**Product**
A tilting rotary axis with a chuck, for use on the table of a marking laser. It turns the work under the beam so that a mark can run all round it.

**Who needs it, and why**
Small workshops mark rings, tubes and flasks. A fixed table shows the beam one side only, and cones and the insides of rings need the work tilted.

**Work**
- Bars 3 to 20 mm across, gripped outside; rings with bores of 30 to 60 mm, gripped inside
- Up to 2 kg, centre of mass up to 50 mm beyond the chuck's front end and 40 mm off its axis

**Motion**
- Turns without end, up to 100 rpm
- Steps no coarser than 0.05 mm on a 60 mm diameter
- Chuck axis set by hand, without tools, at any angle from upright to level
- No more than 100 N of hand force to lock the angle

**Loads and accuracy**
- The set angle holds under the heaviest work
- Tightening the chuck by hand can put 30 N m on the head, about any axis square to the chuck's own; nothing may be damaged or shift
- A ground bar runs out by 0.1 mm at most

**Fits**
- Table: M6 threads on a 25 mm grid
- Laser's driver: two-phase stepper, 24 V, 2.8 A a phase, 32 microsteps to a full step
- Driver's socket: GX16, four poles, up to 1 m behind the device; pins 1 and 2 feed one winding, 3 and 4 the other

**Size and mass**
- At most 260 mm high at every tilt, chuck empty, so that the lens keeps its focus distance
- Under 7 kg, so that one person can lift it on and off

**Environment**
Indoors and dry, with marking dust and fume. Fingers must be kept off hot parts.

**Business**
- 2,000 a year
- Middle price: cost matters, but not ahead of accuracy
- Processes and suppliers are open

**Design reasoning**

## What the loads come to

Three cases size the axis.

- **Turning.** 2 kg held 40 mm off the axis needs 20 N × 0.04 m = 0.8 N m.
- **Holding the tilt.** The worst case is a level chuck. An 80 mm chuck weighs 17 N, with its middle 86 mm from the tilt axis. The work's 20 N acts 50 mm beyond the jaws, 177 mm out. Together that is 1.5 + 3.5 = 5 N m.
- **Tightening the chuck.** The 30 N m is six times the tilt load, and it governs the bearing.

Height is the other limit. Motor, bearing and chuck lie on one line, and the motor's end must swing over the base.

## Choices on the way to the layout

| Question | Option | Result |
|---|---|---|
| Grip | Collets | Each covers a narrow range and none takes a 60 mm bore |
| | **80 mm three-jaw scroll chuck** | 2 to 25 mm outside, 25 to 70 mm in bores |
| Drive | Worm gear | 0.1° of backlash is 0.05 mm at 60 mm diameter, the whole step allowance |
| | **Direct stepper** | 200 × 32 = 6,400 steps; π × 60 / 6,400 = 0.03 mm |
| Chuck's support | Motor's own 8 mm shaft | 30 N m gives 32M/πd³ = 600 MPa |
| | Two spaced ball bearings | Strong enough, but they lengthen the head |
| | **One crossed roller bearing, 10 mm wide** | 2 × 30 / 0.0468 m = 1.3 kN, against 9 kN static |
| Tilt lock | Index pins, 8 mm at 10 mm pitch on a 29.5 mm radius | 19° steps; cones need any angle |
| | **Friction clamps in arc slots** | Any angle, no tools |
| Stand | One arm | One clamp, and the head hangs off one side |
| | **Two uprights** | Two clamps, load between them |

The motor is a NEMA 23, 76 mm long, rated 2.3 N m holding and about 1.6 N m running. That is twice the 0.8 N m needed.

## Keeping the head short

A jaw coupling 30 mm long joins motor and spindle. Placed wholly behind the spindle's flange, it would push the motor back 21.5 mm. The cover's rear corner would then sweep about 105 mm from the tilt axis, and the whole stand would have to grow.

So the spindle is a cup. Its 29 mm bore surrounds most of the 25 mm coupling, and a 12 mm stub on the cup's floor takes the front hub. The cover's corner now sweeps about 85 mm. With the tilt axis 103 mm above the table and a base 14.5 mm thick, it clears the base by about 3.5 mm.

## Spindle nose

The spindle's flange stands behind the bearing's inner ring and the chuck adapter in front. One M8 screw, reached through the chuck's 16 mm bore, draws them together. At 10 N m it pulls 10 / (0.2 × 0.008) = 6.2 kN. Friction on the ring then carries 0.1 × 6,200 × 0.019 = 12 N m, against the motor's 2.3. Against tipping, the adapter's land, 36 to 41 mm across, stays shut up to 6,200 × 0.0091 = 56 N m; tightening the chuck, with the weight of chuck and work, asks for 30 + 4 = 34. The spindle ends 0.5 mm short of the adapter's socket floor, so the pull goes through the ring. A 4 mm pin keeps the spindle from turning while the screw is tightened.

The outer ring sits in the face plate under a square cap. The ring stands 0.1 mm over the recess floor, so the cap bears on it first.

## Tilt, clamps and stops

Each cheek of the cradle carries an 8 mm pivot pin, running in a dry bush in the upright, and a clamp stud 29.5 mm from the pivot. A hand pulling 80 N at 90 mm gives a lever 7.2 N m, which clamps with 7.2 / (0.2 × 0.008) = 4.5 kN. At a friction of 0.15 the cheek's face holds 0.15 × 4,500 × 0.0295 = 20 N m a side, 40 N m in all. Tightening the chuck with the key along the tilt axis, with the heaviest work in a level chuck, asks for 30 + 5 = 35 N m. A 60 mm lever, pulled at 56 mm, would hold only 25.

The levers are 95 mm long and would meet the table if they pointed straight down. Their handles are therefore set round on their inserts: from locked to 60° slack, at every tilt, they stay at least 50 mm above it.

The slots' ends meet the studs' plain shanks at upright and at level. The right stud stands 45° round from the left. The upright is 83 mm wide: at the end of the left slot the 21 mm washer reaches 40 mm from the pivot and still lies on flat metal.

## Pieces, materials and processes

The base, uprights, cheeks and face plate take about 0.9 litre of plate before cutting: 2.4 kg in aluminium, 7 kg in steel. Steel would break the mass limit. Milling suits 2,000 a year, as every plate needs accurate bores or flanks anyway.

| Piece | Material | Process | What it asks of the shape |
|---|---|---|---|
| Base | 6061-T6 | Milled, anodised | Grooves run right through |
| Uprights, 2 | 6061-T6 | Milled, anodised | Pivot bore and slot in one set-up |
| Cheeks, 2 | 6061-T6 | Milled, anodised | Screw heads below the rubbing face |
| Face plate | 6061-T6 | Milled, anodised | Bearing seat and motor register bored together |
| Clamp studs, 2 | C45 | Turned, blackened | Taper ahead of the press seat |
| Bearing cap | Stainless 304, 4 mm | Laser cut, tumbled | Flat, plain holes |
| Spindle | C45 | Turned, milled, journal ground | Relief at the flange, room round the stub |
| Chuck adapter | 6061-T6 | Turned, drilled, clear anodised | Socket and land in one chucking |
| Motor cover | A380 | Die-cast, gland hole tapped, powder coated | 2 mm walls, 1° draft |

Chuck, motor, coupling, bearing, bushes, pins, levers, gland, plug and screws are bought.

## Cable

No wire crosses the turning joint, so the chuck turns without end. The cable leaves the cover through a gland behind the motor, with a tie inside as a stop against pulls. It is cut to 1,500 mm; 320 mm of that is slack for the tilt.

## Order of assembly

1. Press the drive pin into the spindle. Clamp the front coupling hub on the stub, through the window in the cup; add spider and bearing.
2. Press the dowels into the face plate, slide the spindle in and screw on the cap.
3. Screw the chuck to its adapter from behind, fit both and tighten the nose screw.
4. Fit the motor with its hub. Thread the cable through the gland, join the connector, and screw on the cover.
5. Fit the cheeks with their pins and studs, then uprights, washers and levers.
6. Fit the base. Tighten the levers to draw the uprights against the grooves' inner flanks, then tighten the foot screws.

## Check against the brief

- **Grip:** met, 2 to 25 mm outside and 25 to 70 mm in bores, against 3 to 20 and 30 to 60.
- **Turning the heaviest work:** met, 1.6 N m running against 0.8.
- **Speed, endless turning:** met, 120 rpm against 100, with no wire across the joint.
- **Step:** 0.03 mm by calculation; friction can swallow single microsteps, so to be tested. One adds only 2.3 × sin 2.8° = 0.11 N m, and the bearing's drag must stay below that.
- **Tilt, upright to level, without tools:** met, with a stop at each end.
- **Hand force:** met, 80 N against 100.
- **Angle held under work:** met by calculation, 20 N m from one clamp against 5; friction to be tested.
- **30 N m from tightening:** met at the bearing and the spindle nose. Met by calculation at the tilt, where two clamps hold 40 N m against 30 + 5 = 35 with the heaviest work in a level chuck; friction to be tested.
- **Run-out 0.1 mm:** to be tested; the bought chuck adds its own error. The errors of bearing, spindle and adapter are to be added up first, and the chuck ordered to what they leave of the 0.1.
- **Table:** met, four M6 bolts on a 100 mm square.
- **Driver and socket:** met, 2.8 A a phase and a GX16 plug, one winding on pins 1 and 2 and the other on 3 and 4, with about 1.1 m of cable beyond the slack for the 1 m asked.
- **Height:** met, about 233 mm at the worst tilt, against 260.
- **Mass:** met, 6.0 kg against 7.
- **Dust, hot parts:** the motor is covered and the bearing sealed; the cover's temperature is to be tested, and the bare face plate's too, with the motor giving off its 17 W. Whichever is too hot to touch needs a guard.
- **Price:** not costed. The cover needs its own die. Parts, machining and die are still to be priced at 2,000 a year.

One risk I don't accept: the chuck end is heavier, so a hand must hold the cradle while the levers are slack; if it slips, the head drops and can crush fingers between cover and base. Before release the tilt must be given drag that holds the 5 N m with the levers slack, though tilting will then take more force. What gives this drag, and how it keeps its force however far the levers are slackened, is still to be worked out. The model doesn't have it yet: its tilt swings freely when the levers are slack.

A second risk stays open: there is no brake, so the chuck is free without current, and work held off the axis can swing round under 0.8 N m and strike a hand. The spindle needs a brake that holds this when the current fails; none is in the model yet.

Trade-offs I accept: there is no tilt scale. The nose screw closes the chuck's bore, so long bars can't pass through.

design.py (build123d, millimetres) builds the pieces and their assembly, and ends with product, the parts list, where each made piece names the folder of its shop programs.

FILE: design.py
"""Tilting rotary axis for a marking laser: a stepper motor turns a scroll chuck in a cradle that tilts 0 to 90 degrees."""
import math

from build123d import *


# Screws: thread -> pitch, clearance hole, head diameter, key
PITCH = {3: 0.5, 5: 0.8, 6: 1, 8: 1.25}
CLEAR = {3: 3.4, 6: 6.6, 8: 8.4}
HEAD = {5: 8.5, 6: 10, 8: 13}
HEX = {5: 4, 6: 5, 8: 6}
CBORE_D, CBORE_DEEP = 11, 6.5  # for ISO 4762 M6
EDGE = 0.5  # chamfer of edges and mouths

# Stand
BASE_L, BASE_W, BASE_T, BASE_R = 156, 116, 14.5, 4
TABLE_PITCH = 100  # four M6 bolts on a table's 25 mm grid
GROOVE_W, GROOVE_DEEP = 14.6, 1  # the inner flanks locate the uprights
UPRIGHT_W, UPRIGHT_T, UPRIGHT_R = 83, 14, 25
PIVOT_H, CROWN = 103, 29  # tilt axis over the table; top of an upright over that axis
FOOT = PIVOT_H - BASE_T + GROOVE_DEEP
FOOT_PITCH, FOOT_TAP = 56, 16  # two M6 screws from below
SLOT_R, SLOT_W = 29.5, 8.5
STUD_LEAD = {-1: 0, 1: 45}  # the right lever stands so many degrees ahead of the left
TILT, SWING = 43, 90  # chuck axis from upright, as set; whole range
PIN_D, PIN_L, PIN_HOLE = 7.99, 20, 7.95  # pivot pin 8 g6, pressed in
BUSH_BORE, BUSH_D, BUSH_L, BUSH_SEAT, BUSH_OVER = 8.03, 10, 10, 11, 0.04  # ISO 3547 bush, wrapped oversize, in a blind bore

# Cradle: z runs along the chuck's axis from the pivot
PLATE_L, PLATE_W, PLATE_T = 92, 84, 27
FRONT = 40
REAR = FRONT - PLATE_T
CHEEK_T, CHEEK_TAIL, CHEEK_R = 11.5, 40, 20
CHEEK_PITCH, CHEEK_SCREW_Z, CHEEK_TAP = 70, 28, 17
SIDE_PLAY = 0.05
UPRIGHT_X = PLATE_L / 2 + CHEEK_T + SIDE_PLAY  # inner face
GROOVE_PITCH, FOOT_SPAN = 2 * UPRIGHT_X + GROOVE_W, 2 * UPRIGHT_X + UPRIGHT_T
DOWEL_D, DOWEL_L, DOWEL_IN = 4, 12, 7  # ISO 8734
DOWEL_TIGHT, DOWEL_LOOSE, DOWEL_SLOT = 3.98, 4.03, 5  # holes in plate and spindle; hole and slot in a cheek
DOWEL_SEAT, DOWEL_SOCKET = DOWEL_IN + 1, DOWEL_L - DOWEL_IN + 1
DOWEL_Y = 24, -16  # uneven, so that each cheek fits its own side only
COVER_PITCH, COVER_TAP, MOTOR_TAP = 69.6, 8.7, 11
FRONT_HOLE, FRONT_HOLE_DEEP = 4.2, 6  # these and the cover's threads end short of the cheek screws
CAP_W, CAP_R, CAP_PITCH, CAP_TAP = 65, 4.5, 56, 8
CAP_T, CAP_SUNK, CAP_PLAY, NIP = 4, 2.5, 0.2, 0.1  # let into the plate; it bears on the bearing, NIP over the recess's floor

# Crossed roller bearing 3510
BEARING_BORE, BEARING_D, BEARING_W, ROLLER_PCD, ROLLER = 35, 60, 10, 46.8, 4
INNER_LAND, OUTER_LAND = 41, 52  # what clamps a ring ends at these diameters
BEARING_Z = FRONT - CAP_SUNK - BEARING_W

# Jaw coupling: a clamp hub, the spider, a clamp hub
COUPLING_D, COUPLING_HUB, COUPLING_GAP, SPIDER_T, SPIDER_EYE = 25, 10, 10, 8, 10
COUPLING_Z, COUPLING_L = REAR + 3, 2 * COUPLING_HUB + COUPLING_GAP
PINCH_Y, PINCH_Z = 9, 4.5  # a hub's M3 screw, from its axis and its outer face

# Spindle: a cup round the coupling, with a stub on its floor
FIT = 0.02  # comes off stub and spigot
JOURNAL_D = BEARING_BORE - 0.01
FLANGE_T, FLANGE_GAP, SPINDLE_L = 3, 0.5, 29.5
SPINDLE_Z = BEARING_Z - FLANGE_T  # rear end; the lengths below count from it
CUP_D, CUP_DEEP = 29, COUPLING_Z + COUPLING_L + 1 - SPINDLE_Z
STUB_D, STUB_TIP = 12, COUPLING_Z + COUPLING_L - COUPLING_HUB - SPINDLE_Z
WINDOW_D, WINDOW_Z = 7, STUB_TIP + COUPLING_HUB - PINCH_Z  # for the hub's key; the adapter covers it
RELIEF_W, RELIEF_DEEP = 1.5, 0.3
NOSE_SCREW, NOSE_TAP = 8, 12
DRIVE_PIN_R, DRIVE_HOLE = 11, 4.3

# Chuck adapter: plain chuck 80 back plate, spigot 55, three M6 on 66
ADAPTER_Z = BEARING_Z + BEARING_W
HUB_D, HUB_L, LAND_H = OUTER_LAND - 1, 12.5, 1  # runs close in the cap's hole and keeps dust off the seal
SOCKET_DEEP = SPINDLE_Z + SPINDLE_L + 0.5 - ADAPTER_Z  # clear of the spindle's end, so that the nose screw clamps the inner ring
DISC_T, SPIGOT_D, SPIGOT_H, CHUCK_PCD = 11, 55, 3, 66
ADAPTER_L = HUB_L + DISC_T + SPIGOT_H

# Chuck
CHUCK_Z = ADAPTER_Z + HUB_L + DISC_T
CHUCK_D, CHUCK_H, CHUCK_BORE, RECESS_DEEP = 80, 50, 16, 3.5
CHUCK_TURN = 36
JAW_W, JAW_L, JAW_STEP, JAW_DEEP = 12, 32, 5.5, 15
GRIP, GRIP_MIN, GRIP_MAX = 17, 2, 25  # bar between the jaws: as set, least, most
PINION_D, PINION_L, PINION_Z, KEY_SQUARE = 21, 14, 20, 8
JAW_FEED = 1.2 / 360  # mm a degree of the key

# Motor: NEMA 23
MOTOR_W, MOTOR_L, MOTOR_PITCH, MOTOR_FLANGE = 56.4, 76, 47.14, 5
PILOT_D, PILOT_H, PILOT_BORE = 38.1, 1.6, 38.2
SHAFT_D, SHAFT_L, FLAT, FLAT_L = 8, 21, 3.5, 15
LEADS_Z, LEAD_D, LEAD_STUB = 66, 1.5, 2  # they leave on top, so far behind the motor's face
LEAD_PITCH = 1.6
LEADS_X = [LEAD_PITCH * (k - 1.5) for k in range(4)]

# Motor cover: z runs back from its seat
COVER_W, COVER_H, COVER_L, COVER_R = 66, 80, 79, 8
COVER_CORNER = 28, 26  # half widths of the flat sides
EAR_T, EAR_R, EAR_EDGE, BOSS_D, CORED_D = 10.5, 5, 0.8, 9, 6  # screwed on from behind
END_L, END_STEP = 11, 1
WALL, DRAFT = 2, 1  # die casting
GLAND_D, GLAND_PITCH, GLAND_Z, CABLE_D = 12, 1.5, MOTOR_L + 5, 6.5  # the cable runs straight in behind the motor
PAD_W, PAD_L, PAD_T = 20, 18, 4  # tapped for the gland

# Wiring: the laser's 24 V stepper driver feeds both windings through one cable
PHASES = ("A+", "red"), ("A-", "blue"), ("B+", "green"), ("B-", "black")  # pins 1 to 4 of connector and plug
PHASE_AMPS = 2.8
CONNECTOR_Y, TAPE_X, TAPE_Y = -7, -18, 5  # connector and the leads' tape on the motor's back
GLAND_IN, GLAND_GRIP = 7, 16  # from the gland's seat to its inner end and out to its seal
TIE_W, TIE_T, TIE_HEAD = 2.5, 1, (3.6, 5, 4.7)  # round the jacket behind the gland, as a stop against pulls
TIE_IN = GLAND_IN + TIE_HEAD[2] / 2
PLUG_D, PLUG_BODY, PLUG_L = 19, 17, 39  # GX16
PLUG_AT, PLUG_TURN = (35, 130), -100  # its cable end, lying behind the stand
LEADS_FREE, LEADS_LOOP, CABLE_IN = 55, 55, 28.3  # free lengths: motor to tape, tape to connector, connector to tie
TILT_LOOP = 320  # slack for the whole tilt; the cable is cut 1500 long, and what lies on the table is left out
LOOP_WAY = [60, 125, 130], [-30, 200, 115], [10, 215, 55], [30, 165, 20]  # led up and back, away from chuck and levers

# Clamping levers on steel studs
STUD_D, STUD_L, STUD_THREAD, STUD_TIP = 8, 38, 13, 0.8  # plain where it meets the slot's ends
STUD_HEAD, STUD_HEAD_T, STUD_CBORE = 13, 3, 13.5  # sunk in the cheek's inner face
STUD_HOLE, STUD_OVER, STUD_SEAT, STUD_TAPER = 9, 0.04, 10, 1  # pressed in
LEVER_L, LEVER_H, LEVER_TAP = 95, 42, 13
LEVER_SEAT, LEVER_SEAM, LEVER_TOP, LEVER_HUB = 11.5, 22, 31, 18.5
WASHER_BORE, WASHER_D, WASHER_T = 8.4, 21, 1.6  # BS 4320 form C
LEVER_TURN = {-1: -3, 1: 60}  # clear of the table from locked to slack, at every tilt

LOW = Align.CENTER, Align.CENTER, Align.MIN
HIGH = Align.CENTER, Align.CENTER, Align.MAX
SIDES = -1, 1


def grid(x, y=None):
    """The four corners of a centred rectangle."""
    return [(i * x / 2, j * (y or x) / 2) for i in SIDES for j in SIDES]


def on_slot(angle):
    """A point of the clamp stud's arc, so many degrees from under the pivot."""
    return SLOT_R * math.sin(math.radians(angle)), -SLOT_R * math.cos(math.radians(angle))


def slot_outline(side):
    """The ends are drawn in by the stud's play, so that they stop it at level and upright."""
    play = math.degrees((SLOT_W - STUD_D) / 2 / SLOT_R)
    with BuildLine() as arc:
        RadiusArc(*[on_slot(side * (angle - STUD_LEAD[side])) for angle in (play, SWING - play)], -side * SLOT_R)
    with BuildSketch() as outline:
        SlotArc(arc.wire(), SLOT_W)
    return outline.sketch


def stud_hole(side):
    return on_slot(-side * STUD_LEAD[side])


def dowel_holes(side):
    """The round hole and the slot in that side's cheek."""
    return [(side * y, CHEEK_SCREW_Z) for y in DOWEL_Y]


def edge_places(ys):
    """On both ends of the face plate, z outward."""
    return [Pos(side * PLATE_L / 2, y, CHEEK_SCREW_Z - REAR) * Rot(0, side * 90, 0) for side in SIDES for y in ys]


def cap_outline(play=0):
    with BuildSketch() as outline:
        RectangleRounded(CAP_W + 2 * play, CAP_W + 2 * play, CAP_R + play)
    return outline.sketch


def base_outline():
    with BuildSketch() as outline:
        RectangleRounded(BASE_L, BASE_W, BASE_R)
    return outline.sketch


def plate_outline():
    with BuildSketch() as outline:
        Rectangle(PLATE_L, PLATE_W)
    return outline.sketch


def upright_outline():
    with BuildSketch() as outline:
        with Locations((0, (CROWN - FOOT) / 2)):
            Rectangle(UPRIGHT_W, CROWN + FOOT)
        fillet(outline.vertices().group_by(Axis.Y)[-1], UPRIGHT_R)
    return outline.sketch


def cheek_outline():
    with BuildSketch() as outline:
        with Locations((0, (FRONT - CHEEK_TAIL) / 2)):
            Rectangle(PLATE_W, FRONT + CHEEK_TAIL)
        fillet(outline.vertices().group_by(Axis.Y)[0], CHEEK_R)
        chamfer(outline.vertices().group_by(Axis.Y)[-1], 2 * EDGE)
    return outline.sketch


def slab(outline, thickness):
    """A plate with both rims chamfered."""
    with BuildPart() as plate:
        extrude(outline, amount=thickness)
        chamfer(plate.faces().filter_by(Plane.XY).edges(), EDGE)
    return plate.part


def make_base():
    with BuildPart() as base:
        add(slab(base_outline(), BASE_T))
        with Locations((0, 0, BASE_T)):
            with GridLocations(GROOVE_PITCH, 0, 2, 1):
                Box(GROOVE_W, BASE_W, GROOVE_DEEP, align=HIGH, mode=Mode.SUBTRACT)
            with Locations(*grid(TABLE_PITCH)):
                CounterBoreHole(CLEAR[6] / 2, CBORE_D / 2, CBORE_DEEP)
        with Locations(Rot(180, 0, 0)), Locations(*grid(FOOT_SPAN, FOOT_PITCH)):
            CounterBoreHole(CLEAR[6] / 2, CBORE_D / 2, CBORE_DEEP)
    return base.part


def make_upright(side):
    """Origin on the pivot, inner face on z = 0; side is -1 for the left one."""
    with BuildPart() as upright:
        add(slab(upright_outline(), UPRIGHT_T))
        extrude(slot_outline(side), amount=UPRIGHT_T, both=True, mode=Mode.SUBTRACT)
        with Locations(Rot(180, 0, 0)):
            CounterSinkHole(BUSH_D / 2, BUSH_D / 2 + EDGE, BUSH_SEAT, 90)
        with Locations(Plane.XZ.offset(FOOT)), Locations((0, UPRIGHT_T / 2)), GridLocations(FOOT_PITCH, 0, 2, 1):
            Hole(6 / 2, FOOT_TAP)
    return upright.part


def make_cheek(side):
    """Origin on the pivot, inner face on z = 0."""
    hole, slot = dowel_holes(side)
    with BuildPart() as cheek:
        add(slab(cheek_outline(), CHEEK_T))
        with Locations((0, 0, CHEEK_T)):
            CounterSinkHole(PIN_HOLE / 2, PIN_HOLE / 2 + EDGE, counter_sink_angle=90)
            with Locations((0, CHEEK_SCREW_Z)), GridLocations(CHEEK_PITCH, 0, 2, 1):
                CounterBoreHole(CLEAR[6] / 2, CBORE_D / 2, CBORE_DEEP)
        with Locations(Pos(*stud_hole(side)) * Rot(180, 0, 0)):
            CounterBoreHole(STUD_HOLE / 2, STUD_CBORE / 2, STUD_HEAD_T)
        with BuildSketch():
            with Locations(hole):
                Circle(DOWEL_LOOSE / 2)
            with Locations(slot):
                SlotOverall(DOWEL_SLOT, DOWEL_LOOSE)
        extrude(amount=DOWEL_SOCKET, mode=Mode.SUBTRACT)
    return cheek.part


def make_clamp_stud():
    """Back of the head on z = 0."""
    with BuildPart() as stud:
        Cylinder(STUD_D / 2, STUD_L, align=LOW)
        chamfer(stud.edges().group_by(Axis.Z)[-1], STUD_TIP)
        Cylinder((STUD_HOLE + STUD_OVER) / 2, STUD_SEAT, align=LOW)
        with Locations((0, 0, STUD_SEAT)):
            Cone((STUD_HOLE + STUD_OVER) / 2, STUD_D / 2, STUD_TAPER, align=LOW)
        Cylinder(STUD_HEAD / 2, STUD_HEAD_T, align=LOW)
    return stud.part


def make_face_plate():
    """Motor face on z = 0. NEMA 23 mount behind, bearing seat in front."""
    with BuildPart() as plate:
        add(slab(plate_outline(), PLATE_T))
        floor = PLATE_T - CAP_SUNK - NIP
        with Locations((0, 0, PLATE_T)), Locations(*grid(COVER_PITCH)):
            CounterSinkHole(FRONT_HOLE / 2, CLEAR[6] / 2, FRONT_HOLE_DEEP, 90)
        extrude(Pos(0, 0, floor) * cap_outline(CAP_PLAY), amount=CAP_T, mode=Mode.SUBTRACT)
        with Locations((0, 0, floor)):
            CounterSinkHole(BEARING_D / 2, BEARING_D / 2 + EDGE, BEARING_W - NIP, 90)
            Hole(OUTER_LAND / 2, BEARING_W - NIP + FLANGE_T + FLANGE_GAP)
            Hole(PILOT_BORE / 2)
            with Locations(*grid(CAP_PITCH)):
                Hole(3 / 2, CAP_TAP)
        for pitch, depth in (COVER_PITCH, COVER_TAP), (MOTOR_PITCH, MOTOR_TAP):
            with Locations(*grid(pitch)):
                Cylinder(5 / 2, depth, align=LOW, mode=Mode.SUBTRACT)
        with Locations(*edge_places([side * CHEEK_PITCH / 2 for side in SIDES])):
            Hole(6 / 2, CHEEK_TAP)
        with Locations(*edge_places(DOWEL_Y)):
            Hole(DOWEL_TIGHT / 2, DOWEL_SEAT)
    return plate.part


def make_bearing_cap():
    with BuildPart() as cap:
        with BuildSketch():
            add(cap_outline())
            Circle(OUTER_LAND / 2, mode=Mode.SUBTRACT)
            with Locations(*grid(CAP_PITCH)):
                Circle(CLEAR[3] / 2, mode=Mode.SUBTRACT)
        extrude(amount=CAP_T)
    return cap.part


def make_spindle():
    """Rear end on z = 0, window at +y, drive pin at -y."""
    with BuildPart() as spindle:
        Cylinder(JOURNAL_D / 2, SPINDLE_L, align=LOW)
        chamfer(spindle.edges().group_by(Axis.Z)[-1], EDGE)
        Cylinder(INNER_LAND / 2, FLANGE_T, align=LOW)
        with BuildSketch(Plane.XZ):  # grinding relief
            with Locations((BEARING_BORE / 2 - RELIEF_DEEP, FLANGE_T)):
                Rectangle(1, RELIEF_W, align=Align.MIN)
        revolve(axis=Axis.Z, mode=Mode.SUBTRACT)
        with Locations(Rot(180, 0, 0)):
            CounterSinkHole(CUP_D / 2, CUP_D / 2 + EDGE, CUP_DEEP, 90)
        with Locations((0, 0, STUB_TIP)):
            Cylinder((STUB_D - FIT) / 2, CUP_DEEP - STUB_TIP, align=LOW)
        chamfer(spindle.edges().filter_by_position(Axis.Z, STUB_TIP - EDGE, STUB_TIP + EDGE).filter_by(GeomType.CIRCLE), EDGE)
        with Locations((0, 0, SPINDLE_L)):
            Hole(NOSE_SCREW / 2, NOSE_TAP)
        with Locations((0, -DRIVE_PIN_R)):
            Hole(DOWEL_TIGHT / 2)
        with Locations(Pos(0, JOURNAL_D / 2, WINDOW_Z) * Rot(-90, 0, 0)):
            Hole(WINDOW_D / 2, WINDOW_D)
    return spindle.part


def make_chuck_adapter():
    """The land that bears on the inner ring on z = 0, drive pin at -y."""
    with BuildPart() as adapter:
        with Locations((0, 0, HUB_L)):
            Cylinder(CHUCK_D / 2, DISC_T, align=LOW)
        chamfer(adapter.edges().filter_by(GeomType.CIRCLE), EDGE)
        with Locations((0, 0, LAND_H)):
            Cylinder(HUB_D / 2, HUB_L, align=LOW)
        with Locations((0, 0, HUB_L + DISC_T)):
            Cylinder((SPIGOT_D - FIT) / 2, SPIGOT_H, align=LOW)
        rims = adapter.edges().filter_by(GeomType.CIRCLE).group_by(Axis.Z)
        chamfer(rims[0] + rims[-1], EDGE)
        Cylinder(INNER_LAND / 2, LAND_H, align=LOW)
        with Locations(Rot(180, 0, 0)):
            CounterSinkHole(BEARING_BORE / 2, BEARING_BORE / 2 + EDGE, SOCKET_DEEP, 90)
            Hole(CLEAR[NOSE_SCREW] / 2)
        with Locations((0, -DRIVE_PIN_R)):
            Hole(DRIVE_HOLE / 2)
        with Locations(*[Pos(x, y, HUB_L) * Rot(180, 0, 0) for x, y in chuck_holes()]):
            CounterBoreHole(CLEAR[6] / 2, CBORE_D / 2, CBORE_DEEP)
    return adapter.part


def chuck_holes():
    return [(place.position.X, place.position.Y) for place in PolarLocations(CHUCK_PCD / 2, 3, CHUCK_TURN).local_locations]


def cover_form(inset):
    """The cover's outside, or its inside when inset by the wall."""
    (x, y), w, h = COVER_CORNER, COVER_W / 2, COVER_H / 2
    with BuildSketch() as section:
        Polygon((w, y), (x, h), (-x, h), (-w, y), (-w, -y), (-x, -h), (x, -h), (w, -y), align=None)
        fillet(section.vertices(), COVER_R)
    with BuildPart() as form:
        for shrink, length in (inset, COVER_L - inset), (inset + END_STEP, COVER_L + END_L - inset):
            extrude(offset(section.sketch, -shrink, mode=Mode.PRIVATE) if shrink else section.sketch, amount=length, taper=DRAFT)
        fillet(form.faces().sort_by(Axis.Z)[-1].edges(), 1.5 * WALL - inset)
        with BuildSketch():
            Rectangle(COVER_H - 2 * inset, 2 * COVER_H)
        extrude(amount=EAR_T - inset, taper=DRAFT)
        ledge = form.faces().filter_by(Plane.XY).sort_by(Axis.Z)[1]
        fillet(ledge.inner_wires()[0].edges(), EDGE + inset)
        fillet(ledge.outer_wire().edges().filter_by(Axis.Y), EAR_EDGE)
        with BuildSketch():  # the flange lies flush with the top and bottom sides
            RectangleRounded(COVER_H - 2 * inset, COVER_H - 2 * inset, EAR_R - inset)
        extrude(amount=COVER_L + END_L, taper=DRAFT, mode=Mode.INTERSECT)
    return form.part


def gland_place():
    """On the cover's drafted top side."""
    return Pos(0, COVER_H / 2 - GLAND_Z * math.tan(math.radians(DRAFT)), GLAND_Z) * Rot(DRAFT - 90, 0, 0)


def cover_outside():
    """With the gland's seat, which carries the top side on over the step."""
    with BuildPart() as seat:
        with BuildSketch():
            Rectangle(PAD_W + 2 * WALL, COVER_H / 2, align=(Align.CENTER, Align.MIN))
        extrude(amount=COVER_L + END_L, taper=DRAFT)
        fillet(seat.faces().sort_by(Axis.Z)[-1].edges().sort_by(Axis.Y)[-1], 1.5 * WALL)
        add(cover_form(0))
    return seat.part


def make_cover_casting():
    with BuildPart() as room:
        add(cover_form(WALL))
        with BuildSketch(Plane.XY.offset(GLAND_Z + PAD_L / 2)):  # metal for the gland's thread
            with Locations((0, gland_place().position.Y)):
                RectangleRounded(PAD_W, 2 * PAD_T + EDGE, WALL)
        extrude(amount=-PAD_L, taper=2 * DRAFT, mode=Mode.SUBTRACT)
        with BuildSketch():  # screw bosses in the corners of the hollow flange
            with Locations(*grid(COVER_PITCH + BOSS_D)):
                RectangleRounded(2 * BOSS_D, 2 * BOSS_D, BOSS_D / 2)
        extrude(amount=EAR_T, taper=-DRAFT, mode=Mode.SUBTRACT)
        with BuildSketch():  # cored screw holes
            with Locations(*grid(COVER_PITCH)):
                Circle(CORED_D / 2)
        extrude(amount=EAR_T, taper=1.5 * DRAFT)
    with BuildPart() as cover:
        add(cover_outside())
        add(room.part, mode=Mode.SUBTRACT)
    return cover.part


def make_motor_cover():
    with BuildPart() as cover:
        add(make_cover_casting())
        with Locations(gland_place()):
            Hole(GLAND_D / 2, 2 * PAD_T)
    return cover.part


# Bought parts
def make_ring(bore, outside, width):
    with BuildPart() as ring:
        Cylinder(outside / 2, width, align=LOW)
        Hole(bore / 2)
    return ring.part


def make_bearing_ring(outer):
    """The rollers are drawn as one ridge on the inner ring, and the seals are left off"""
    with BuildPart() as ring:
        add(make_ring(ROLLER_PCD + 0.5, BEARING_D, BEARING_W) if outer else make_ring(BEARING_BORE, ROLLER_PCD - 0.5, BEARING_W))
        with BuildSketch(Plane.XZ):
            with Locations((ROLLER_PCD / 2, BEARING_W / 2)):
                Rectangle(ROLLER + 0.04 * outer, ROLLER + 0.04 * outer, rotation=45)
        revolve(axis=Axis.Z, mode=Mode.SUBTRACT if outer else Mode.ADD)
    return ring.part


def coupling_jaws(count):
    """Sectors of 45 degrees round the spider's middle ring."""
    with BuildSketch() as jaws:
        with PolarLocations(0, count):
            Polygon((0, 0), *[(COUPLING_D, side * COUPLING_D * math.tan(math.radians(45 / 2))) for side in SIDES], align=None)
        Circle(COUPLING_D / 2, mode=Mode.INTERSECT)
        Circle(SPIDER_EYE / 2 + 2, mode=Mode.SUBTRACT)
    return jaws.sketch


def make_coupling_hub(bore):
    """Outer face on z = 0; slit at +y, with its screw along x."""
    with BuildPart() as hub:
        add(make_ring(bore, COUPLING_D, COUPLING_HUB))
        extrude(Pos(0, 0, COUPLING_HUB) * coupling_jaws(2), amount=(COUPLING_GAP + SPIDER_T) / 2)
        Box(1, COUPLING_D, COUPLING_HUB, align=(Align.CENTER, Align.MIN, Align.MIN), mode=Mode.SUBTRACT)
        with Locations(Pos(3, PINCH_Y, PINCH_Z) * Rot(0, 90, 0)):
            Cylinder(6 / 2, COUPLING_D, align=LOW, mode=Mode.SUBTRACT)
            Cylinder(5.5 / 2, 3, align=LOW)
            Cylinder(3 / 2, 8, align=HIGH)
    return hub.part


def make_spider():
    with BuildPart() as spider:
        add(make_ring(SPIDER_EYE, COUPLING_D, SPIDER_T))
        extrude(coupling_jaws(4), amount=SPIDER_T, mode=Mode.SUBTRACT)
    return spider.part


def make_pin(d, length):
    with BuildPart() as pin:
        Cylinder(d / 2, length, align=LOW)
        chamfer(pin.edges().filter_by(GeomType.CIRCLE), 0.1 * d)
    return pin.part


def make_cap_screw(d, length):
    with BuildPart() as screw:
        Cylinder(HEAD[d] / 2, d, align=LOW)
        Cylinder(d / 2, length, align=HIGH)
        rims = screw.edges().group_by(Axis.Z)
        chamfer(rims[0] + rims[-1], 0.1 * d)
        with BuildSketch(Plane.XY.offset(d)):
            RegularPolygon(HEX[d] / 2, 6, major_radius=False)
        extrude(amount=-0.55 * d, mode=Mode.SUBTRACT)
    return screw.part


def make_pan_screw():
    with BuildPart() as screw:
        Cylinder(5.6 / 2, 2.4, align=LOW)
        fillet(screw.edges().group_by(Axis.Z)[-1], 1.3)
        Cylinder(3 / 2, 10, align=HIGH)
        with Locations((0, 0, 2.4)), PolarLocations(0, 2, angular_range=180):
            Box(3, 0.7, 1.6, align=HIGH, mode=Mode.SUBTRACT)
    return screw.part


def make_motor_body():
    """Flange's face on z = 0, shaft along +z, leads at +y."""
    with BuildPart() as motor:
        Box(MOTOR_W, MOTOR_W, MOTOR_L, align=HIGH)
        chamfer(motor.edges().filter_by(Axis.Z), 4)
        with BuildSketch(Plane.XY.offset(-MOTOR_FLANGE)):  # room for the screw heads
            with PolarLocations(MOTOR_PITCH / math.sqrt(2) + 10, 4, 45):
                SlotCenterToCenter(20, 9.6)
        extrude(amount=-MOTOR_L, mode=Mode.SUBTRACT)
        with Locations(*grid(MOTOR_PITCH)):
            Hole(5.1 / 2)
        Cylinder(PILOT_D / 2, PILOT_H, align=LOW)
        Hole(SHAFT_D / 2 + 0.1, MOTOR_FLANGE)
    return motor.part


def make_motor_shaft():
    with BuildPart() as shaft:
        with Locations((0, 0, SHAFT_L)):
            Cylinder(SHAFT_D / 2, SHAFT_L + MOTOR_FLANGE - 1, align=HIGH)
        chamfer(shaft.edges().group_by(Axis.Z)[-1], EDGE)
        with Locations((0, FLAT, SHAFT_L)):
            Box(SHAFT_D, SHAFT_D, FLAT_L, align=(Align.CENTER, Align.MIN, Align.MAX), mode=Mode.SUBTRACT)
    return shaft.part


def make_motor_leads():
    with BuildPart() as leads:
        with BuildSketch(Plane.XZ.offset(-MOTOR_W / 2)):
            with Locations(*[(x, -LEADS_Z) for x in LEADS_X]):
                Circle(LEAD_D / 2)
        extrude(amount=-LEAD_STUB)
    return leads.part


def jaw_slide(play):
    """Section of a jaw, with a groove each side below the chuck's face for the body's ribs."""
    with BuildSketch(Plane.YZ) as section:
        with Locations((0, 3 * JAW_STEP)):
            Rectangle(JAW_W + 2 * play, 3 * JAW_STEP + JAW_DEEP + 8 * play, align=(Align.CENTER, Align.MAX))
        with Locations((0, -JAW_DEEP / 2)), GridLocations(JAW_W + 16 * play, 0, 2, 1):
            Rectangle(5, 4.5 - 2 * play, mode=Mode.SUBTRACT)
    return section.sketch


def make_chuck_body():
    """Back on z = 0, first jaw slot along +x; solid where scroll and gears lie"""
    with BuildPart() as body:
        Cylinder(CHUCK_D / 2, CHUCK_H, align=LOW)
        chamfer(body.edges().group_by(Axis.Z)[-1], 2 * EDGE)
        chamfer(body.edges().group_by(Axis.Z)[0], EDGE)
        Cylinder(SPIGOT_D / 2, RECESS_DEEP, align=LOW, mode=Mode.SUBTRACT)
        Hole(CHUCK_BORE / 2)
        with Locations((0, 0, CHUCK_H)), PolarLocations(0, 3):
            add(extrude(jaw_slide(0.1), amount=CHUCK_D, mode=Mode.PRIVATE), mode=Mode.SUBTRACT)
        with PolarLocations(CHUCK_PCD / 2, 3):
            Cylinder(6 / 2, 14, align=LOW, mode=Mode.SUBTRACT)
        with Locations(*pinion_places()):
            Cylinder(PINION_D / 2 + 0.05, 2 * PINION_L, mode=Mode.SUBTRACT)
    return body.part


def pinion_places():
    return [Rot(0, 0, angle) * Pos(CHUCK_D / 2 - EDGE, 0, PINION_Z) * Rot(0, 90, 0) for angle in (60, 180, 300)]


def make_chuck_pinion():
    with BuildPart() as pinion:
        Cylinder(PINION_D / 2, PINION_L, align=HIGH)
        chamfer(pinion.edges().group_by(Axis.Z)[-1], 2 * EDGE)
        Box(KEY_SQUARE, KEY_SQUARE, 10, rotation=(0, 0, 25), align=HIGH, mode=Mode.SUBTRACT)
        Cone(KEY_SQUARE / 2, KEY_SQUARE / 2 + 2, 1.5, align=HIGH, mode=Mode.SUBTRACT)
    return pinion.part


def make_chuck_jaw():
    """Nose on x = 0, chuck's face on z = 0."""
    treads = [(11.5, 3 * JAW_STEP), (22.5, 2 * JAW_STEP), (JAW_L, JAW_STEP)]
    with BuildPart() as jaw:
        with BuildSketch(Plane.XZ):  # three round steps, each with a chamfer, the inner two also with a serration and a relief at the foot
            for r, z in treads:
                Polygon((-4, -JAW_DEEP), (r, -JAW_DEEP), (r, z - 1.2), (r - 1.5, z), (-4, z), align=None)
            for r, z in treads[:2]:
                with Locations((r + 1.5, z - JAW_STEP)):
                    Circle(1.6, mode=Mode.SUBTRACT)
                with Locations((r, z - 2.5)):
                    Circle(0.6, mode=Mode.SUBTRACT)
        revolve(axis=Axis((-4, 0, 0), (0, 0, 1)))
        extrude(jaw_slide(0), amount=JAW_L, mode=Mode.INTERSECT)
        with BuildSketch(Plane.XY.offset(-JAW_DEEP)):  # nose bevelled to 120 degrees
            Polygon((0, 1), (0, -1), (JAW_L, -1 - JAW_L * math.sqrt(3)), (JAW_L, 1 + JAW_L * math.sqrt(3)), align=None)
        extrude(amount=JAW_DEEP + 3 * JAW_STEP, mode=Mode.INTERSECT)
        with Locations(*[Pos(0, 0, z) * Rot(90, 0, 0) for z in range(-4, 16, 4)]):
            Cylinder(1, JAW_W, mode=Mode.SUBTRACT)
    return jaw.part


def make_lever_insert():
    """Seat on z = 0, tapped for the stud; the handle's screw on top."""
    with BuildPart() as insert:
        Cylinder(12.5 / 2, LEVER_SEAM, align=LOW)
        Cylinder(9 / 2, LEVER_TOP + 1.5, align=LOW)
        chamfer(insert.edges().group_by(Axis.Z)[-1], 0.8)
        Cylinder(STUD_D / 2, LEVER_TAP, align=LOW, mode=Mode.SUBTRACT)
        with BuildSketch(Plane.XY.offset(LEVER_TOP + 1.5)):
            RegularPolygon(3 / 2, 6, major_radius=False)
        extrude(amount=-3, mode=Mode.SUBTRACT)
    return insert.part


def make_lever_handle():
    """The arm points along +x."""
    with BuildPart() as handle:
        for x, top, width, thick in (3, LEVER_TOP - 0.5, 13, 10.5), (LEVER_L, LEVER_H, 9, 6):
            with BuildSketch(Plane.YZ.offset(x)):
                with Locations((0, top - thick / 2)):
                    RectangleRounded(width, thick, 1)
        loft()
        with BuildSketch(Plane.XZ):  # finger pad under the tip
            with Locations((LEVER_L, LEVER_H - 6)):
                Polygon((0, 1), (-11, -1), (-10, -5), (-2.5, -3), align=None)
        extrude(amount=3.5, both=True)
        with BuildSketch(Plane.XZ):
            r = LEVER_HUB / 2
            Polygon((6.3, LEVER_SEAT), (r - 1, LEVER_SEAT), (r - 0.3, LEVER_SEAT + 0.7), (r - 0.3, LEVER_SEAM), (r, LEVER_SEAM),
                    (r - 1.2, LEVER_TOP - 0.8), (r - 2, LEVER_TOP), (0, LEVER_TOP), (0, LEVER_SEAM), (6.3, LEVER_SEAM), align=None)
        revolve(axis=Axis.Z)
        Cylinder(6.3, LEVER_SEAM, align=LOW, mode=Mode.SUBTRACT)
        Hole(4.8)
    return handle.part


def make_gland():
    with BuildPart() as gland:
        for z, height in (0, 5), (6, 8):
            with BuildSketch(Plane.XY.offset(z)):
                RegularPolygon(15 / 2, 6, major_radius=False)
            extrude(amount=height)
        with Locations((0, 0, 14)):
            Sphere(7.2)
        with Locations((0, 0, -GLAND_IN)):
            Cylinder(GLAND_D / 2, 2 * GLAND_IN, align=LOW)
        Hole(CABLE_D / 2)
    return gland.part


def make_cable_tie():
    """Closed round the cable, which runs along z; head at +x, tail cut off."""
    with BuildPart() as tie:
        Cylinder(CABLE_D / 2 + TIE_T, TIE_W)
        with Locations((CABLE_D / 2 + TIE_T / 2, 0)):
            Box(*TIE_HEAD, align=(Align.MIN, Align.CENTER, Align.CENTER))
        Hole(CABLE_D / 2)
    return tie.part


def make_plug():
    """Contacts at z = 0, key at +x, cable along +z."""
    ring, body = PLUG_D / 2, PLUG_BODY / 2
    with BuildPart() as plug:
        with BuildSketch(Plane.XZ):
            Polygon((0, 0), (6.45, 0), (6.45, 3.5), (ring, 3.5), (ring, 14), (body, 14), (body, 28), (5.5, 31), (5.5, PLUG_L), (0, PLUG_L), align=None)
        revolve(axis=Axis.Z)
        with Locations((6.25, 0)):
            Box(0.9, 1.8, 3.5, align=LOW)
        with Locations(Pos(0, 0, PLUG_L - 3.5) * Rot(0, 90, 0)):  # two screws draw its clamp onto the jacket
            Box(5, PLUG_BODY, 5)
            with GridLocations(0, PLUG_BODY - 3.2, 1, 2):
                Cylinder(1.5, 3.7, align=LOW)
        with Locations((0, 0, PLUG_L)):
            Hole(CABLE_D / 2, 25)
        with PolarLocations(7.6 / 2, 4, 45):
            Cylinder(1.5 / 2, 10, align=LOW, mode=Mode.SUBTRACT)
    return plug.part

if __name__ == "__main__":
    pivot = Pos(0, 0, PIVOT_H)
    cradle = pivot * Rot(TILT, 0, 0)
    flip = Rot(0, 180, 0)
    outward = {side: Rot(0, 0, 90 - 90 * side) * Plane.YZ.location for side in SIDES}  # z out to that side, y up
    cheeks = [cradle * outward[side] * Pos(0, 0, PLATE_L / 2) for side in SIDES]
    washers = [cradle * outward[side] * Pos(*stud_hole(side), UPRIGHT_X + UPRIGHT_T) for side in SIDES]
    levers = [place * Pos(0, 0, WASHER_T) * Rot(0, 0, 90 - side * (TILT + LEVER_TURN[side])) for place, side in zip(washers, SIDES)]
    motor = cradle * Pos(0, 0, REAR)
    spindle = cradle * Pos(0, 0, SPINDLE_Z)
    bearing = cradle * Pos(0, 0, BEARING_Z)
    coupling = cradle * Pos(0, 0, COUPLING_Z) * Rot(0, 0, -55)  # a key through the spindle's window meets the front hub's screw
    adapter = cradle * Pos(0, 0, ADAPTER_Z)
    chuck = cradle * Pos(0, 0, CHUCK_Z) * Rot(0, 0, CHUCK_TURN)
    jaws = [chuck * Rot(0, 0, angle) * Pos(GRIP / 2, 0, CHUCK_H) for angle in (0, 120, 240)]
    pinions = [chuck * place for place in pinion_places()]
    gland = motor * flip * gland_place()
    tie = gland * Pos(0, 0, -TIE_IN)
    plug = Pos(*PLUG_AT, PLUG_D / 2) * Rot(0, 0, PLUG_TURN) * Rot(0, -90, 0) * Pos(0, 0, -PLUG_L)
    m6x20, m6x16 = make_cap_screw(6, 20), make_cap_screw(6, 16)
    pin, dowel, bush = make_pin(PIN_D, PIN_L), make_pin(DOWEL_D, DOWEL_L), make_ring(BUSH_BORE, BUSH_D + BUSH_OVER, BUSH_L)

    assembly = Compound(children=[
        Location() * make_base(),  # Base-1
        pivot * outward[-1] * Pos(0, 0, UPRIGHT_X) * make_upright(-1),  # Left upright-1
        pivot * outward[1] * Pos(0, 0, UPRIGHT_X) * make_upright(1),  # Right upright-1
        *[pivot * outward[side] * Pos(0, 0, UPRIGHT_X + EDGE) * bush for side in SIDES],  # Pivot bush
        *[Pos(x, y, CBORE_DEEP) * flip * m6x20 for x, y in grid(FOOT_SPAN, FOOT_PITCH)],  # Foot screw
        cheeks[0] * make_cheek(-1),  # Left cheek-1
        cheeks[1] * make_cheek(1),  # Right cheek-1
        *[motor * place * Pos(0, 0, -DOWEL_IN) * dowel for place in edge_places(DOWEL_Y)],  # Dowel
        *[place * Pos(*stud_hole(side)) * make_clamp_stud() for place, side in zip(cheeks, SIDES)],  # Clamp stud
        *[place * pin for place in cheeks],  # Pivot pin
        *[place * Pos(side * CHEEK_PITCH / 2, CHEEK_SCREW_Z, CHEEK_T - CBORE_DEEP) * m6x20 for place in cheeks for side in SIDES],  # Cheek screw
        *[place * make_ring(WASHER_BORE, WASHER_D, WASHER_T) for place in washers],  # Clamp washer
        *[place * make_lever_insert() for place in levers],  # Lever insert
        *[place * make_lever_handle() for place in levers],  # Lever handle
        motor * make_face_plate(),  # Face plate-1
        bearing * make_bearing_ring(outer=True),  # Bearing outer ring-1
        bearing * make_bearing_ring(outer=False),  # Bearing inner ring-1
        bearing * Pos(0, 0, BEARING_W) * make_bearing_cap(),  # Bearing cap-1
        *[bearing * Pos(x, y, BEARING_W + CAP_T) * make_pan_screw() for x, y in grid(CAP_PITCH)],  # Cap screw, thread lock
        spindle * make_spindle(),  # Spindle-1
        spindle * Pos(0, -DRIVE_PIN_R, SPINDLE_L - DOWEL_IN) * dowel,  # Drive pin-1
        coupling * Rot(0, 0, 90) * make_coupling_hub(SHAFT_D),  # Motor hub-1
        coupling * Pos(0, 0, (COUPLING_L - SPIDER_T) / 2) * make_spider(),  # Spider-1
        coupling * Pos(0, 0, COUPLING_L) * flip * make_coupling_hub(STUB_D),  # Spindle hub-1
        adapter * make_chuck_adapter(),  # Chuck adapter-1
        adapter * Pos(0, 0, ADAPTER_L) * make_cap_screw(NOSE_SCREW, 20),  # Nose screw, thread lock-1
        *[adapter * Pos(x, y, HUB_L + CBORE_DEEP) * flip * m6x16 for x, y in chuck_holes()],  # Chuck screw, thread lock
        chuck * make_chuck_body(),  # Chuck body-1
        *[place * make_chuck_jaw() for place in jaws],  # Chuck jaw
        *[place * make_chuck_pinion() for place in pinions],  # Chuck pinion
        motor * make_motor_body(),  # Motor body-1
        motor * make_motor_shaft(),  # Motor shaft-1
        motor * make_motor_leads(),  # Motor leads-1
        *[motor * Pos(x, y, -MOTOR_FLANGE) * flip * make_cap_screw(5, 14) for x, y in grid(MOTOR_PITCH)],  # Motor screw, thread lock
        motor * flip * make_motor_cover(),  # Motor cover-1
        *[motor * Pos(x, y, -EAR_T) * flip * make_cap_screw(5, 18) for x, y in grid(COVER_PITCH)],  # Cover screw
        gland * make_gland(),  # Cable gland-1
        tie * make_cable_tie(),  # Cable tie-1
        plug * make_plug(),  # Plug-1
    ])

    def at(place, z=0):
        return list((place * Pos(0, 0, z)).position)

    def way(place, *local):
        return list((place * Pos(*local or (0, 0, 1))).position - place.position)

    def copies(name, count):
        return [f"{name}-{k + 1}" for k in range(count)]

    def made(folder, material="aluminium 6061-T6", finish="#20222a anodised"):
        return {"folder": folder, "material": material, "finish": finish}

    def unit(name, material, finish, grams, **more):
        return {"bought": name, "material": material, "finish": finish, "grams": grams, **more}

    def thread(male, d, pitch, start, end, x=0, y=0):
        return {"male": male, "d": d, "pitch": pitch, "from": [x, y, start], "to": [x, y, end]}

    def in_cover(x, y, back=GLAND_Z):
        return at(motor * Pos(x, y, -back))

    def connector(mate, side):
        return {"on": "Motor body-1", "by": "Micro-Fit 2x2", "mates": mate, "at": in_cover(0, CONNECTOR_Y), "out": way(motor, 0, side, 0), "row": way(motor)}

    def put(names, place, travel, sign=1):
        return {"put": names, "from": way(place, 0, 0, sign), "travel": travel}

    CHUCK = "three-jaw scroll chuck K11-80, recess 55, bore 16"
    MOTOR = "two-phase stepper motor NEMA 23, 76 long, D shaft 8, 1.8 degrees, 2.8 A, 2.3 N m, 24 V 17 W"
    LEVER = "tapped clamping lever M8, flat zinc handle 95 mm"
    BEARING = "crossed roller bearing 35 x 60 x 10, whole rings, sealed, no play, 9 kN"
    COUPLING = "backlash-free jaw coupling 25 x 30, clamp hubs 8 and 12, spider 92 Shore A, 5 N m"
    DOWEL = "hardened dowel pin 4 m6 x 12, steel, ISO 8734"
    chuck_unit = ["Chuck body-1", *copies("Chuck jaw", 3), *copies("Chuck pinion", 3)]
    jaw_range = [(GRIP_MIN - GRIP) / 2, (GRIP_MAX - GRIP) / 2]
    hands = "left", "right"
    side_y = MOTOR_W / 2 + LEAD_STUB

    product = {
        "name": "Tilting rotary axis with three-jaw chuck",
        "yearly": 2000,
        "pieces": {
            "Base": made("base"),
            "Left upright": made("left_upright"),
            "Right upright": made("right_upright"),
            "Left cheek": made("left_cheek"),
            "Right cheek": made("right_cheek"),
            "Clamp stud": {**made("clamp_stud", "steel C45", "blackened steel"), "threads": [thread(True, STUD_D, PITCH[STUD_D], STUD_L, STUD_L - STUD_THREAD)]},
            "Face plate": made("face_plate"),
            "Bearing cap": made("bearing_cap", "stainless steel 304", "stainless steel"),
            "Spindle": made("spindle", "steel C45", "ground steel"),
            "Chuck adapter": made("chuck_adapter", finish="aluminium"),  # clear anodised
            "Motor cover": made("motor_cover", "aluminium A380", "#24272d paint"),  # powder coat
            "Chuck body": unit(CHUCK, "steel", "ground steel", 1450, threads=[thread(False, 6, 1, 0, 14, *list(place.position)[:2]) for place in PolarLocations(CHUCK_PCD / 2, 3)]),
            "Chuck jaw": unit(CHUCK, "hardened steel", "ground steel", 60),
            "Chuck pinion": unit(CHUCK, "hardened steel", "blackened steel", 35),
            "Motor body": unit(MOTOR, "laminated steel", "black paint", 1040),
            "Motor shaft": unit(MOTOR, "stainless steel 303", "ground steel", 10),
            "Motor leads": unit(MOTOR, "copper wire in pvc", "red plastic", 0.1),
            "Lever insert": unit(LEVER, "mild steel", "blackened steel", 21, threads=[thread(False, STUD_D, PITCH[STUD_D], 0, LEVER_TAP)]),
            "Lever handle": unit(LEVER, "zinc die casting", "black powder coat", 77),
            "Clamp washer": unit("washer BS 4320 form C, 8.4 x 21 x 1.6", "mild steel", "blackened steel", 3.7),
            "Pivot pin": unit("hardened and ground pin 8 g6 x 20", "hardened steel, 60 HRC", "ground steel", 7.9),
            "Pivot bush": unit("wrapped composite bush 8 x 10 x 10", "mild steel strip with sintered bronze and PTFE lining", "tin-plated steel", 2.1),
            "Dowel": unit(DOWEL, "hardened steel, 60 HRC", "ground steel", 1.2),
            "Drive pin": unit(DOWEL, "hardened steel, 60 HRC", "ground steel", 1.2),
            "Bearing outer ring": unit(BEARING, "bearing steel", "ground steel", 75),
            "Bearing inner ring": unit(BEARING, "bearing steel", "ground steel", 60),
            "Motor hub": unit(COUPLING, "aluminium", "aluminium", 15),
            "Spider": unit(COUPLING, "polyurethane rubber", "yellow plastic", 2),
            "Spindle hub": unit(COUPLING, "aluminium", "aluminium", 13),
            "Cable gland": unit("nylon cable gland M12 x 1.5, for cable 3.5 to 7", "pa6", "black plastic", 3.9, threads=[thread(True, GLAND_D, GLAND_PITCH, 0, -GLAND_IN)]),
            "Cable tie": unit("cable tie 2.5 x 100, heat-stabilised nylon, 80 N, 105 C", "pa66", "natural white nylon", 0.3, flexible=True),
            "Plug": unit("GX aviation plug GX16-4, 4 contacts, 7 mm cable, 200 V, 5 A", "zinc alloy, nickel plated", "nickel", 24),
            "Foot screw": {"bought": "ISO4762 M6x20", "finish": "blackened steel"},
            "Cheek screw": {"bought": "ISO4762 M6x20", "finish": "blackened steel"},
            "Chuck screw, thread lock": {"bought": "ISO4762 M6x16", "finish": "blackened steel"},
            "Nose screw, thread lock": {"bought": "ISO4762 M8x20", "finish": "blackened steel"},  # 10 N m: friction on the inner ring takes the drive pin's play
            "Motor screw, thread lock": {"bought": "ISO4762 M5x14", "finish": "blackened steel"},
            "Cover screw": {"bought": "ISO4762 M5x18", "finish": "blackened steel"},
            "Cap screw, thread lock": {"bought": "ISO7045 M3x10", "finish": "stainless steel"},
        },
        "bodies": {
            "stand": ["Base-1"],
            "cradle": ["Face plate-1", "Left cheek-1", "Right cheek-1", *copies("Dowel", 4), *copies("Pivot pin", 2), *copies("Cheek screw", 4),
                       *copies("Clamp stud", 2), *copies("Clamp washer", 2), "Bearing outer ring-1", "Bearing cap-1", *copies("Cap screw, thread lock", 4),
                       "Motor body-1", "Motor leads-1", *copies("Motor screw, thread lock", 4), "Motor cover-1", *copies("Cover screw", 4), "Cable gland-1", "Cable tie-1"],
            "spindle": ["Spindle-1", "Bearing inner ring-1", "Motor shaft-1", "Motor hub-1", "Spider-1", "Spindle hub-1", "Drive pin-1", "Chuck adapter-1",
                        "Nose screw, thread lock-1", *copies("Chuck screw, thread lock", 3), "Chuck body-1"],
            **{f"{hand} lever": [f"Lever insert-{k}", f"Lever handle-{k}"] for k, hand in enumerate(hands, 1)},
            **{f"{name} {k}": [f"Chuck {name}-{k}"] for name in ("jaw", "pinion") for k in (1, 2, 3)},
        },
        "joins": [
            *[[f"{name}-{k}", f"{hand.title()} cheek-1", "press"] for name in ("Pivot pin", "Clamp stud") for k, hand in enumerate(hands, 1)],
            ["Pivot bush-1", "Left upright-1", "press"], ["Pivot bush-2", "Right upright-1", "press"],
            *[[copy, "Face plate-1", "press"] for copy in copies("Dowel", 4)], ["Drive pin-1", "Spindle-1", "press"],
            ["Motor hub-1", "Motor shaft-1", "clamp"], ["Spindle hub-1", "Spindle-1", "clamp"],
        ],
        "joints": [
            {"name": "tilt", "type": "hinge", "on": "stand", "moves": "cradle", "at": at(pivot), "axis": [1, 0, 0], "range": [-TILT, SWING - TILT],
             "after": {"left clamp": 60, "right clamp": 60}, "holds_by": ["Clamp washer-1", "Left upright-1"]},
            *[{"name": f"{hand} clamp", "type": "screw", "on": "cradle", "moves": f"{hand} lever", "at": at(place), "axis": way(place),
               "pitch": PITCH[STUD_D], "range": [0, 9 * 360], "comes_out": True} for hand, place in zip(hands, levers)],
            {"name": "turn", "type": "hinge", "on": "cradle", "moves": "spindle", "at": at(spindle), "axis": way(spindle)},
            # The range is that of gripping, bars of 2 to 25 and bores of 25 to 70; past it the jaws wind right out
            *[{"name": f"key {k}", "type": "hinge", "on": "spindle", "moves": f"pinion {k}", "at": at(place), "axis": way(place),
               "range": [end / JAW_FEED for end in jaw_range]} for k, place in enumerate(pinions, 1)],
            *[{"name": f"grip {k}", "type": "slide", "on": "spindle", "moves": f"jaw {k}", "at": at(place), "axis": way(place, 1, 0, 0),
               "range": jaw_range, "holds_by": [f"Chuck jaw-{k}", "Chuck body-1"]} for k, place in enumerate(jaws, 1)],
        ],
        "stops": [{"joint": "tilt", "at": end, "between": ["Clamp stud-1", "Left upright-1"]} for end in (-TILT, SWING - TILT)],
        "stands": False, "mounted": ["Base-1"],  # bolted to the laser's table
        "tolerances": {
            "Spindle": {"general": "ISO 2768-mK", "datums": [[(INNER_LAND - 1) / 2, 0, FLANGE_T], [JOURNAL_D / 2, 0, SPINDLE_L / 2]], "features": [
                {"at": [JOURNAL_D / 2, 0, SPINDLE_L / 2], "size": "js5", "ra": 0.4},
                {"at": [(STUB_D - FIT) / 2, 0, STUB_TIP + 2], "size": "js8", "position": 0.05}]},
            "Chuck adapter": {"general": "ISO 2768-mK", "datums": [[(INNER_LAND - 1) / 2, 0, 0], [BEARING_BORE / 2, 0, SOCKET_DEEP / 2]], "features": [
                {"at": [BEARING_BORE / 2, 0, SOCKET_DEEP / 2], "size": "H7"},
                {"at": [(SPIGOT_D - FIT) / 2, 0, ADAPTER_L - SPIGOT_H / 2], "size": "js7", "position": 0.02},
                {"at": [CHUCK_PCD / 2, 0, HUB_L + DISC_T], "place": 0.02}]},
            "Face plate": {"general": "ISO 2768-mK", "datums": [[OUTER_LAND / 2 + 1, 0, BEARING_Z - REAR], [BEARING_D / 2, 0, PLATE_T - BEARING_W]], "features": [
                {"at": [BEARING_D / 2, 0, PLATE_T - BEARING_W], "size": "H7"},
                {"at": [PILOT_BORE / 2, 0, PILOT_H], "size": "js8", "position": 0.03},
                {"at": [CAP_W / 2 - 1, CAP_W / 4, PLATE_T - CAP_SUNK - NIP], "place": 0.02},
                *[{"at": at(place, -DOWEL_IN / 2), "size": "H7", "position": 0.05} for place in edge_places(DOWEL_Y)]]},
        },
        "carries": [{"on": copies("Chuck jaw", 3), "newtons": 20}],
        "spec": {
            "volts": 24, "watts": 17, "rpm": 120, "grams": 6000,
            "mates": [["Chuck adapter-1", "back plate 80", at(chuck), way(chuck)],
                      ["Face plate-1", "NEMA 23 mount", at(motor), way(motor, 0, 0, -1)], ["Base-1", "holes 100"]],
            "work": [{"drive": "turn", "by": "motor", "out": "turn", "travel": 360, "newtons": 1000, "rated": 1600}],  # running; it holds 2300 at rest
            "loads": [{"joint": "turn", "newton_metres": 2.3}, {"joint": "left clamp", "newton_metres": 7.2}, {"joint": "right clamp", "newton_metres": 7.2}],
        },
        "harnesses": [
            # the motor's own leads, taped to its back with glass cloth; their loop lets a hand lift the connector to latch it
            {"name": "Motor leads", "after": "Motor screw, thread lock-1",
             "ends": {"motor": {"on": "Motor leads-1", "by": "lead", "at": in_cover(0, side_y, LEADS_Z), "out": way(motor, 0, 1, 0), "row": [1, 0, 0], "pitch": LEAD_PITCH},
                      "pins": connector("Motor cable.socket", -1)},
             "holds": {"tape": {"by": "tape", "on": "Motor body-1", "at": in_cover(TAPE_X, TAPE_Y, MOTOR_L + 2), "along": way(motor, 0, -1, 0)}},
             "runs": [["motor", LEADS_FREE, in_cover(TAPE_X / 2, side_y + 3, LEADS_Z + 1), in_cover(TAPE_X, side_y + 2, MOTOR_L + 2),
                       "tape", LEADS_LOOP, in_cover(TAPE_X / 2, 2 - MOTOR_W / 2), "pins"]],
             "wires": [[net, f"motor.{pin}", f"pins.{pin}", f"AWG22 {colour}", PHASE_AMPS] for pin, (net, colour) in enumerate(PHASES, 1)]},
            # 105 C PVC, soldered into the plug; its crimped contacts pass the slack gland before they get their housing
            {"name": "Motor cable", "after": "Motor screw, thread lock-1",
             "ends": {"socket": {**connector("Motor leads.pins", 1), "fitted_in_place": True},
                      "plug": {"on": "Plug-1", "drawn": "Plug-1", "by": "GX16 4", "amps": 5, "at": at(plug, PLUG_L), "out": way(plug)}},
             "holds": {"stop": {"by": "Cable tie-1", "at": at(tie), "along": way(tie), "after": "@cover"},
                       "gland": {"by": "Cable gland-1", "at": at(gland, GLAND_GRIP), "along": way(gland), "after": "Cover screw-1"}},
             "runs": [["socket", CABLE_IN, "stop", TIE_IN + GLAND_GRIP, "gland", TILT_LOOP, *LOOP_WAY, "plug"]],
             "cables": [{"kind": "4x0.5 flex cable", "d": CABLE_D, "from": "socket", "to": "plug",
                         "cores": [[net, str(pin), str(pin), colour, PHASE_AMPS] for pin, (net, colour) in enumerate(PHASES, 1)]}]}],
        "order": [
            {"group": "shaft", "steps": [
                {"put": ["Spindle-1"]},
                put(["Drive pin-1"], cradle, 10),
                put(["Spindle hub-1"], cradle, 25, -1),
                put(["Spider-1"], cradle, 15, -1),
                put(["Bearing inner ring-1", "Bearing outer ring-1"], cradle, 35)]},
            {"group": "drive", "steps": [{"put": ["Motor body-1", "Motor shaft-1", "Motor leads-1"]}, put(["Motor hub-1"], cradle, 20)]},
            {"group": "work head", "steps": [
                {"put": ["Chuck adapter-1"]},
                put(chuck_unit, cradle, 10),
                put(copies("Chuck screw, thread lock", 3), cradle, 30, -1)]},
            {"group": "cover", "steps": [
                {"put": ["Motor cover-1"]},
                put(["Cable gland-1"], gland, 10),
                {"put": ["Cable tie-1"], "in_place": "tied"}]},  # on the cable, pushed through the gland and out of the cover's mouth
            {"group": "left side", "steps": [{"put": ["Left upright-1"]}, put(["Pivot bush-1"], cheeks[0], 15, -1)]},
            {"group": "right side", "steps": [{"put": ["Right upright-1"]}, put(["Pivot bush-2"], cheeks[1], 15, -1)]},
            {"put": ["Face plate-1"]},
            *[put([f"Dowel-{2 * k - 1}", f"Dowel-{2 * k}"], place, 10) for k, place in enumerate(cheeks, 1)],
            put(["@shaft"], cradle, 20),
            put(["Bearing cap-1"], cradle, 25),
            put(copies("Cap screw, thread lock", 4), cradle, 12),
            put(["@work head"], cradle, 25),
            put(["Nose screw, thread lock-1"], cradle, 85),
            put(["@drive"], cradle, 25, -1),  # its hub plugs into the spider
            put(copies("Motor screw, thread lock", 4), cradle, 90, -1),
            put(["@cover"], cradle, 90, -1),  # it slides along the cable up to the tie, and the gland is tightened last
            put(copies("Cover screw", 4), cradle, 25, -1),
            *[step for k, (hand, place) in enumerate(zip(hands, cheeks), 1) for step in (
                {"group": f"{hand} cheek", "steps": [{"put": [f"{hand.title()} cheek-1"]}, put([f"Pivot pin-{k}"], place, 15), put([f"Clamp stud-{k}"], place, 40, -1)]},
                put([f"@{hand} cheek"], place, 10),
                put([f"Cheek screw-{2 * k - 1}", f"Cheek screw-{2 * k}"], place, 30),
                put([f"@{hand} side"], place, 30))],
            *[put(names, place, 15) for k, place in enumerate(cheeks, 1) for names in ([f"Clamp washer-{k}"], [f"Lever insert-{k}", f"Lever handle-{k}"])],
            put(["Base-1"], pivot, 10, -1),
            put(copies("Foot screw", 4), pivot, 30, -1),  # tightened once the levers have drawn the uprights against the grooves' inner flanks
            put(["Plug-1"], pivot, 20),
        ],
        "show": [
            {"move": {f"{name} {k}": amount for name, amount in (("grip", -3), ("key", -3 / JAW_FEED)) for k in (1, 2, 3)}, "seconds": 1.2},
            {"move": {"left clamp": 60, "right clamp": 60}, "seconds": 0.5},
            {"move": {"tilt": -TILT}, "seconds": 0.8},
            {"move": {"tilt": SWING - TILT}, "seconds": 1.2},
            {"move": {"left clamp": 0, "right clamp": 0}, "seconds": 0.5},
            {"move": {"turn": 360}, "seconds": 2.5, "steady": True},
        ],
    }
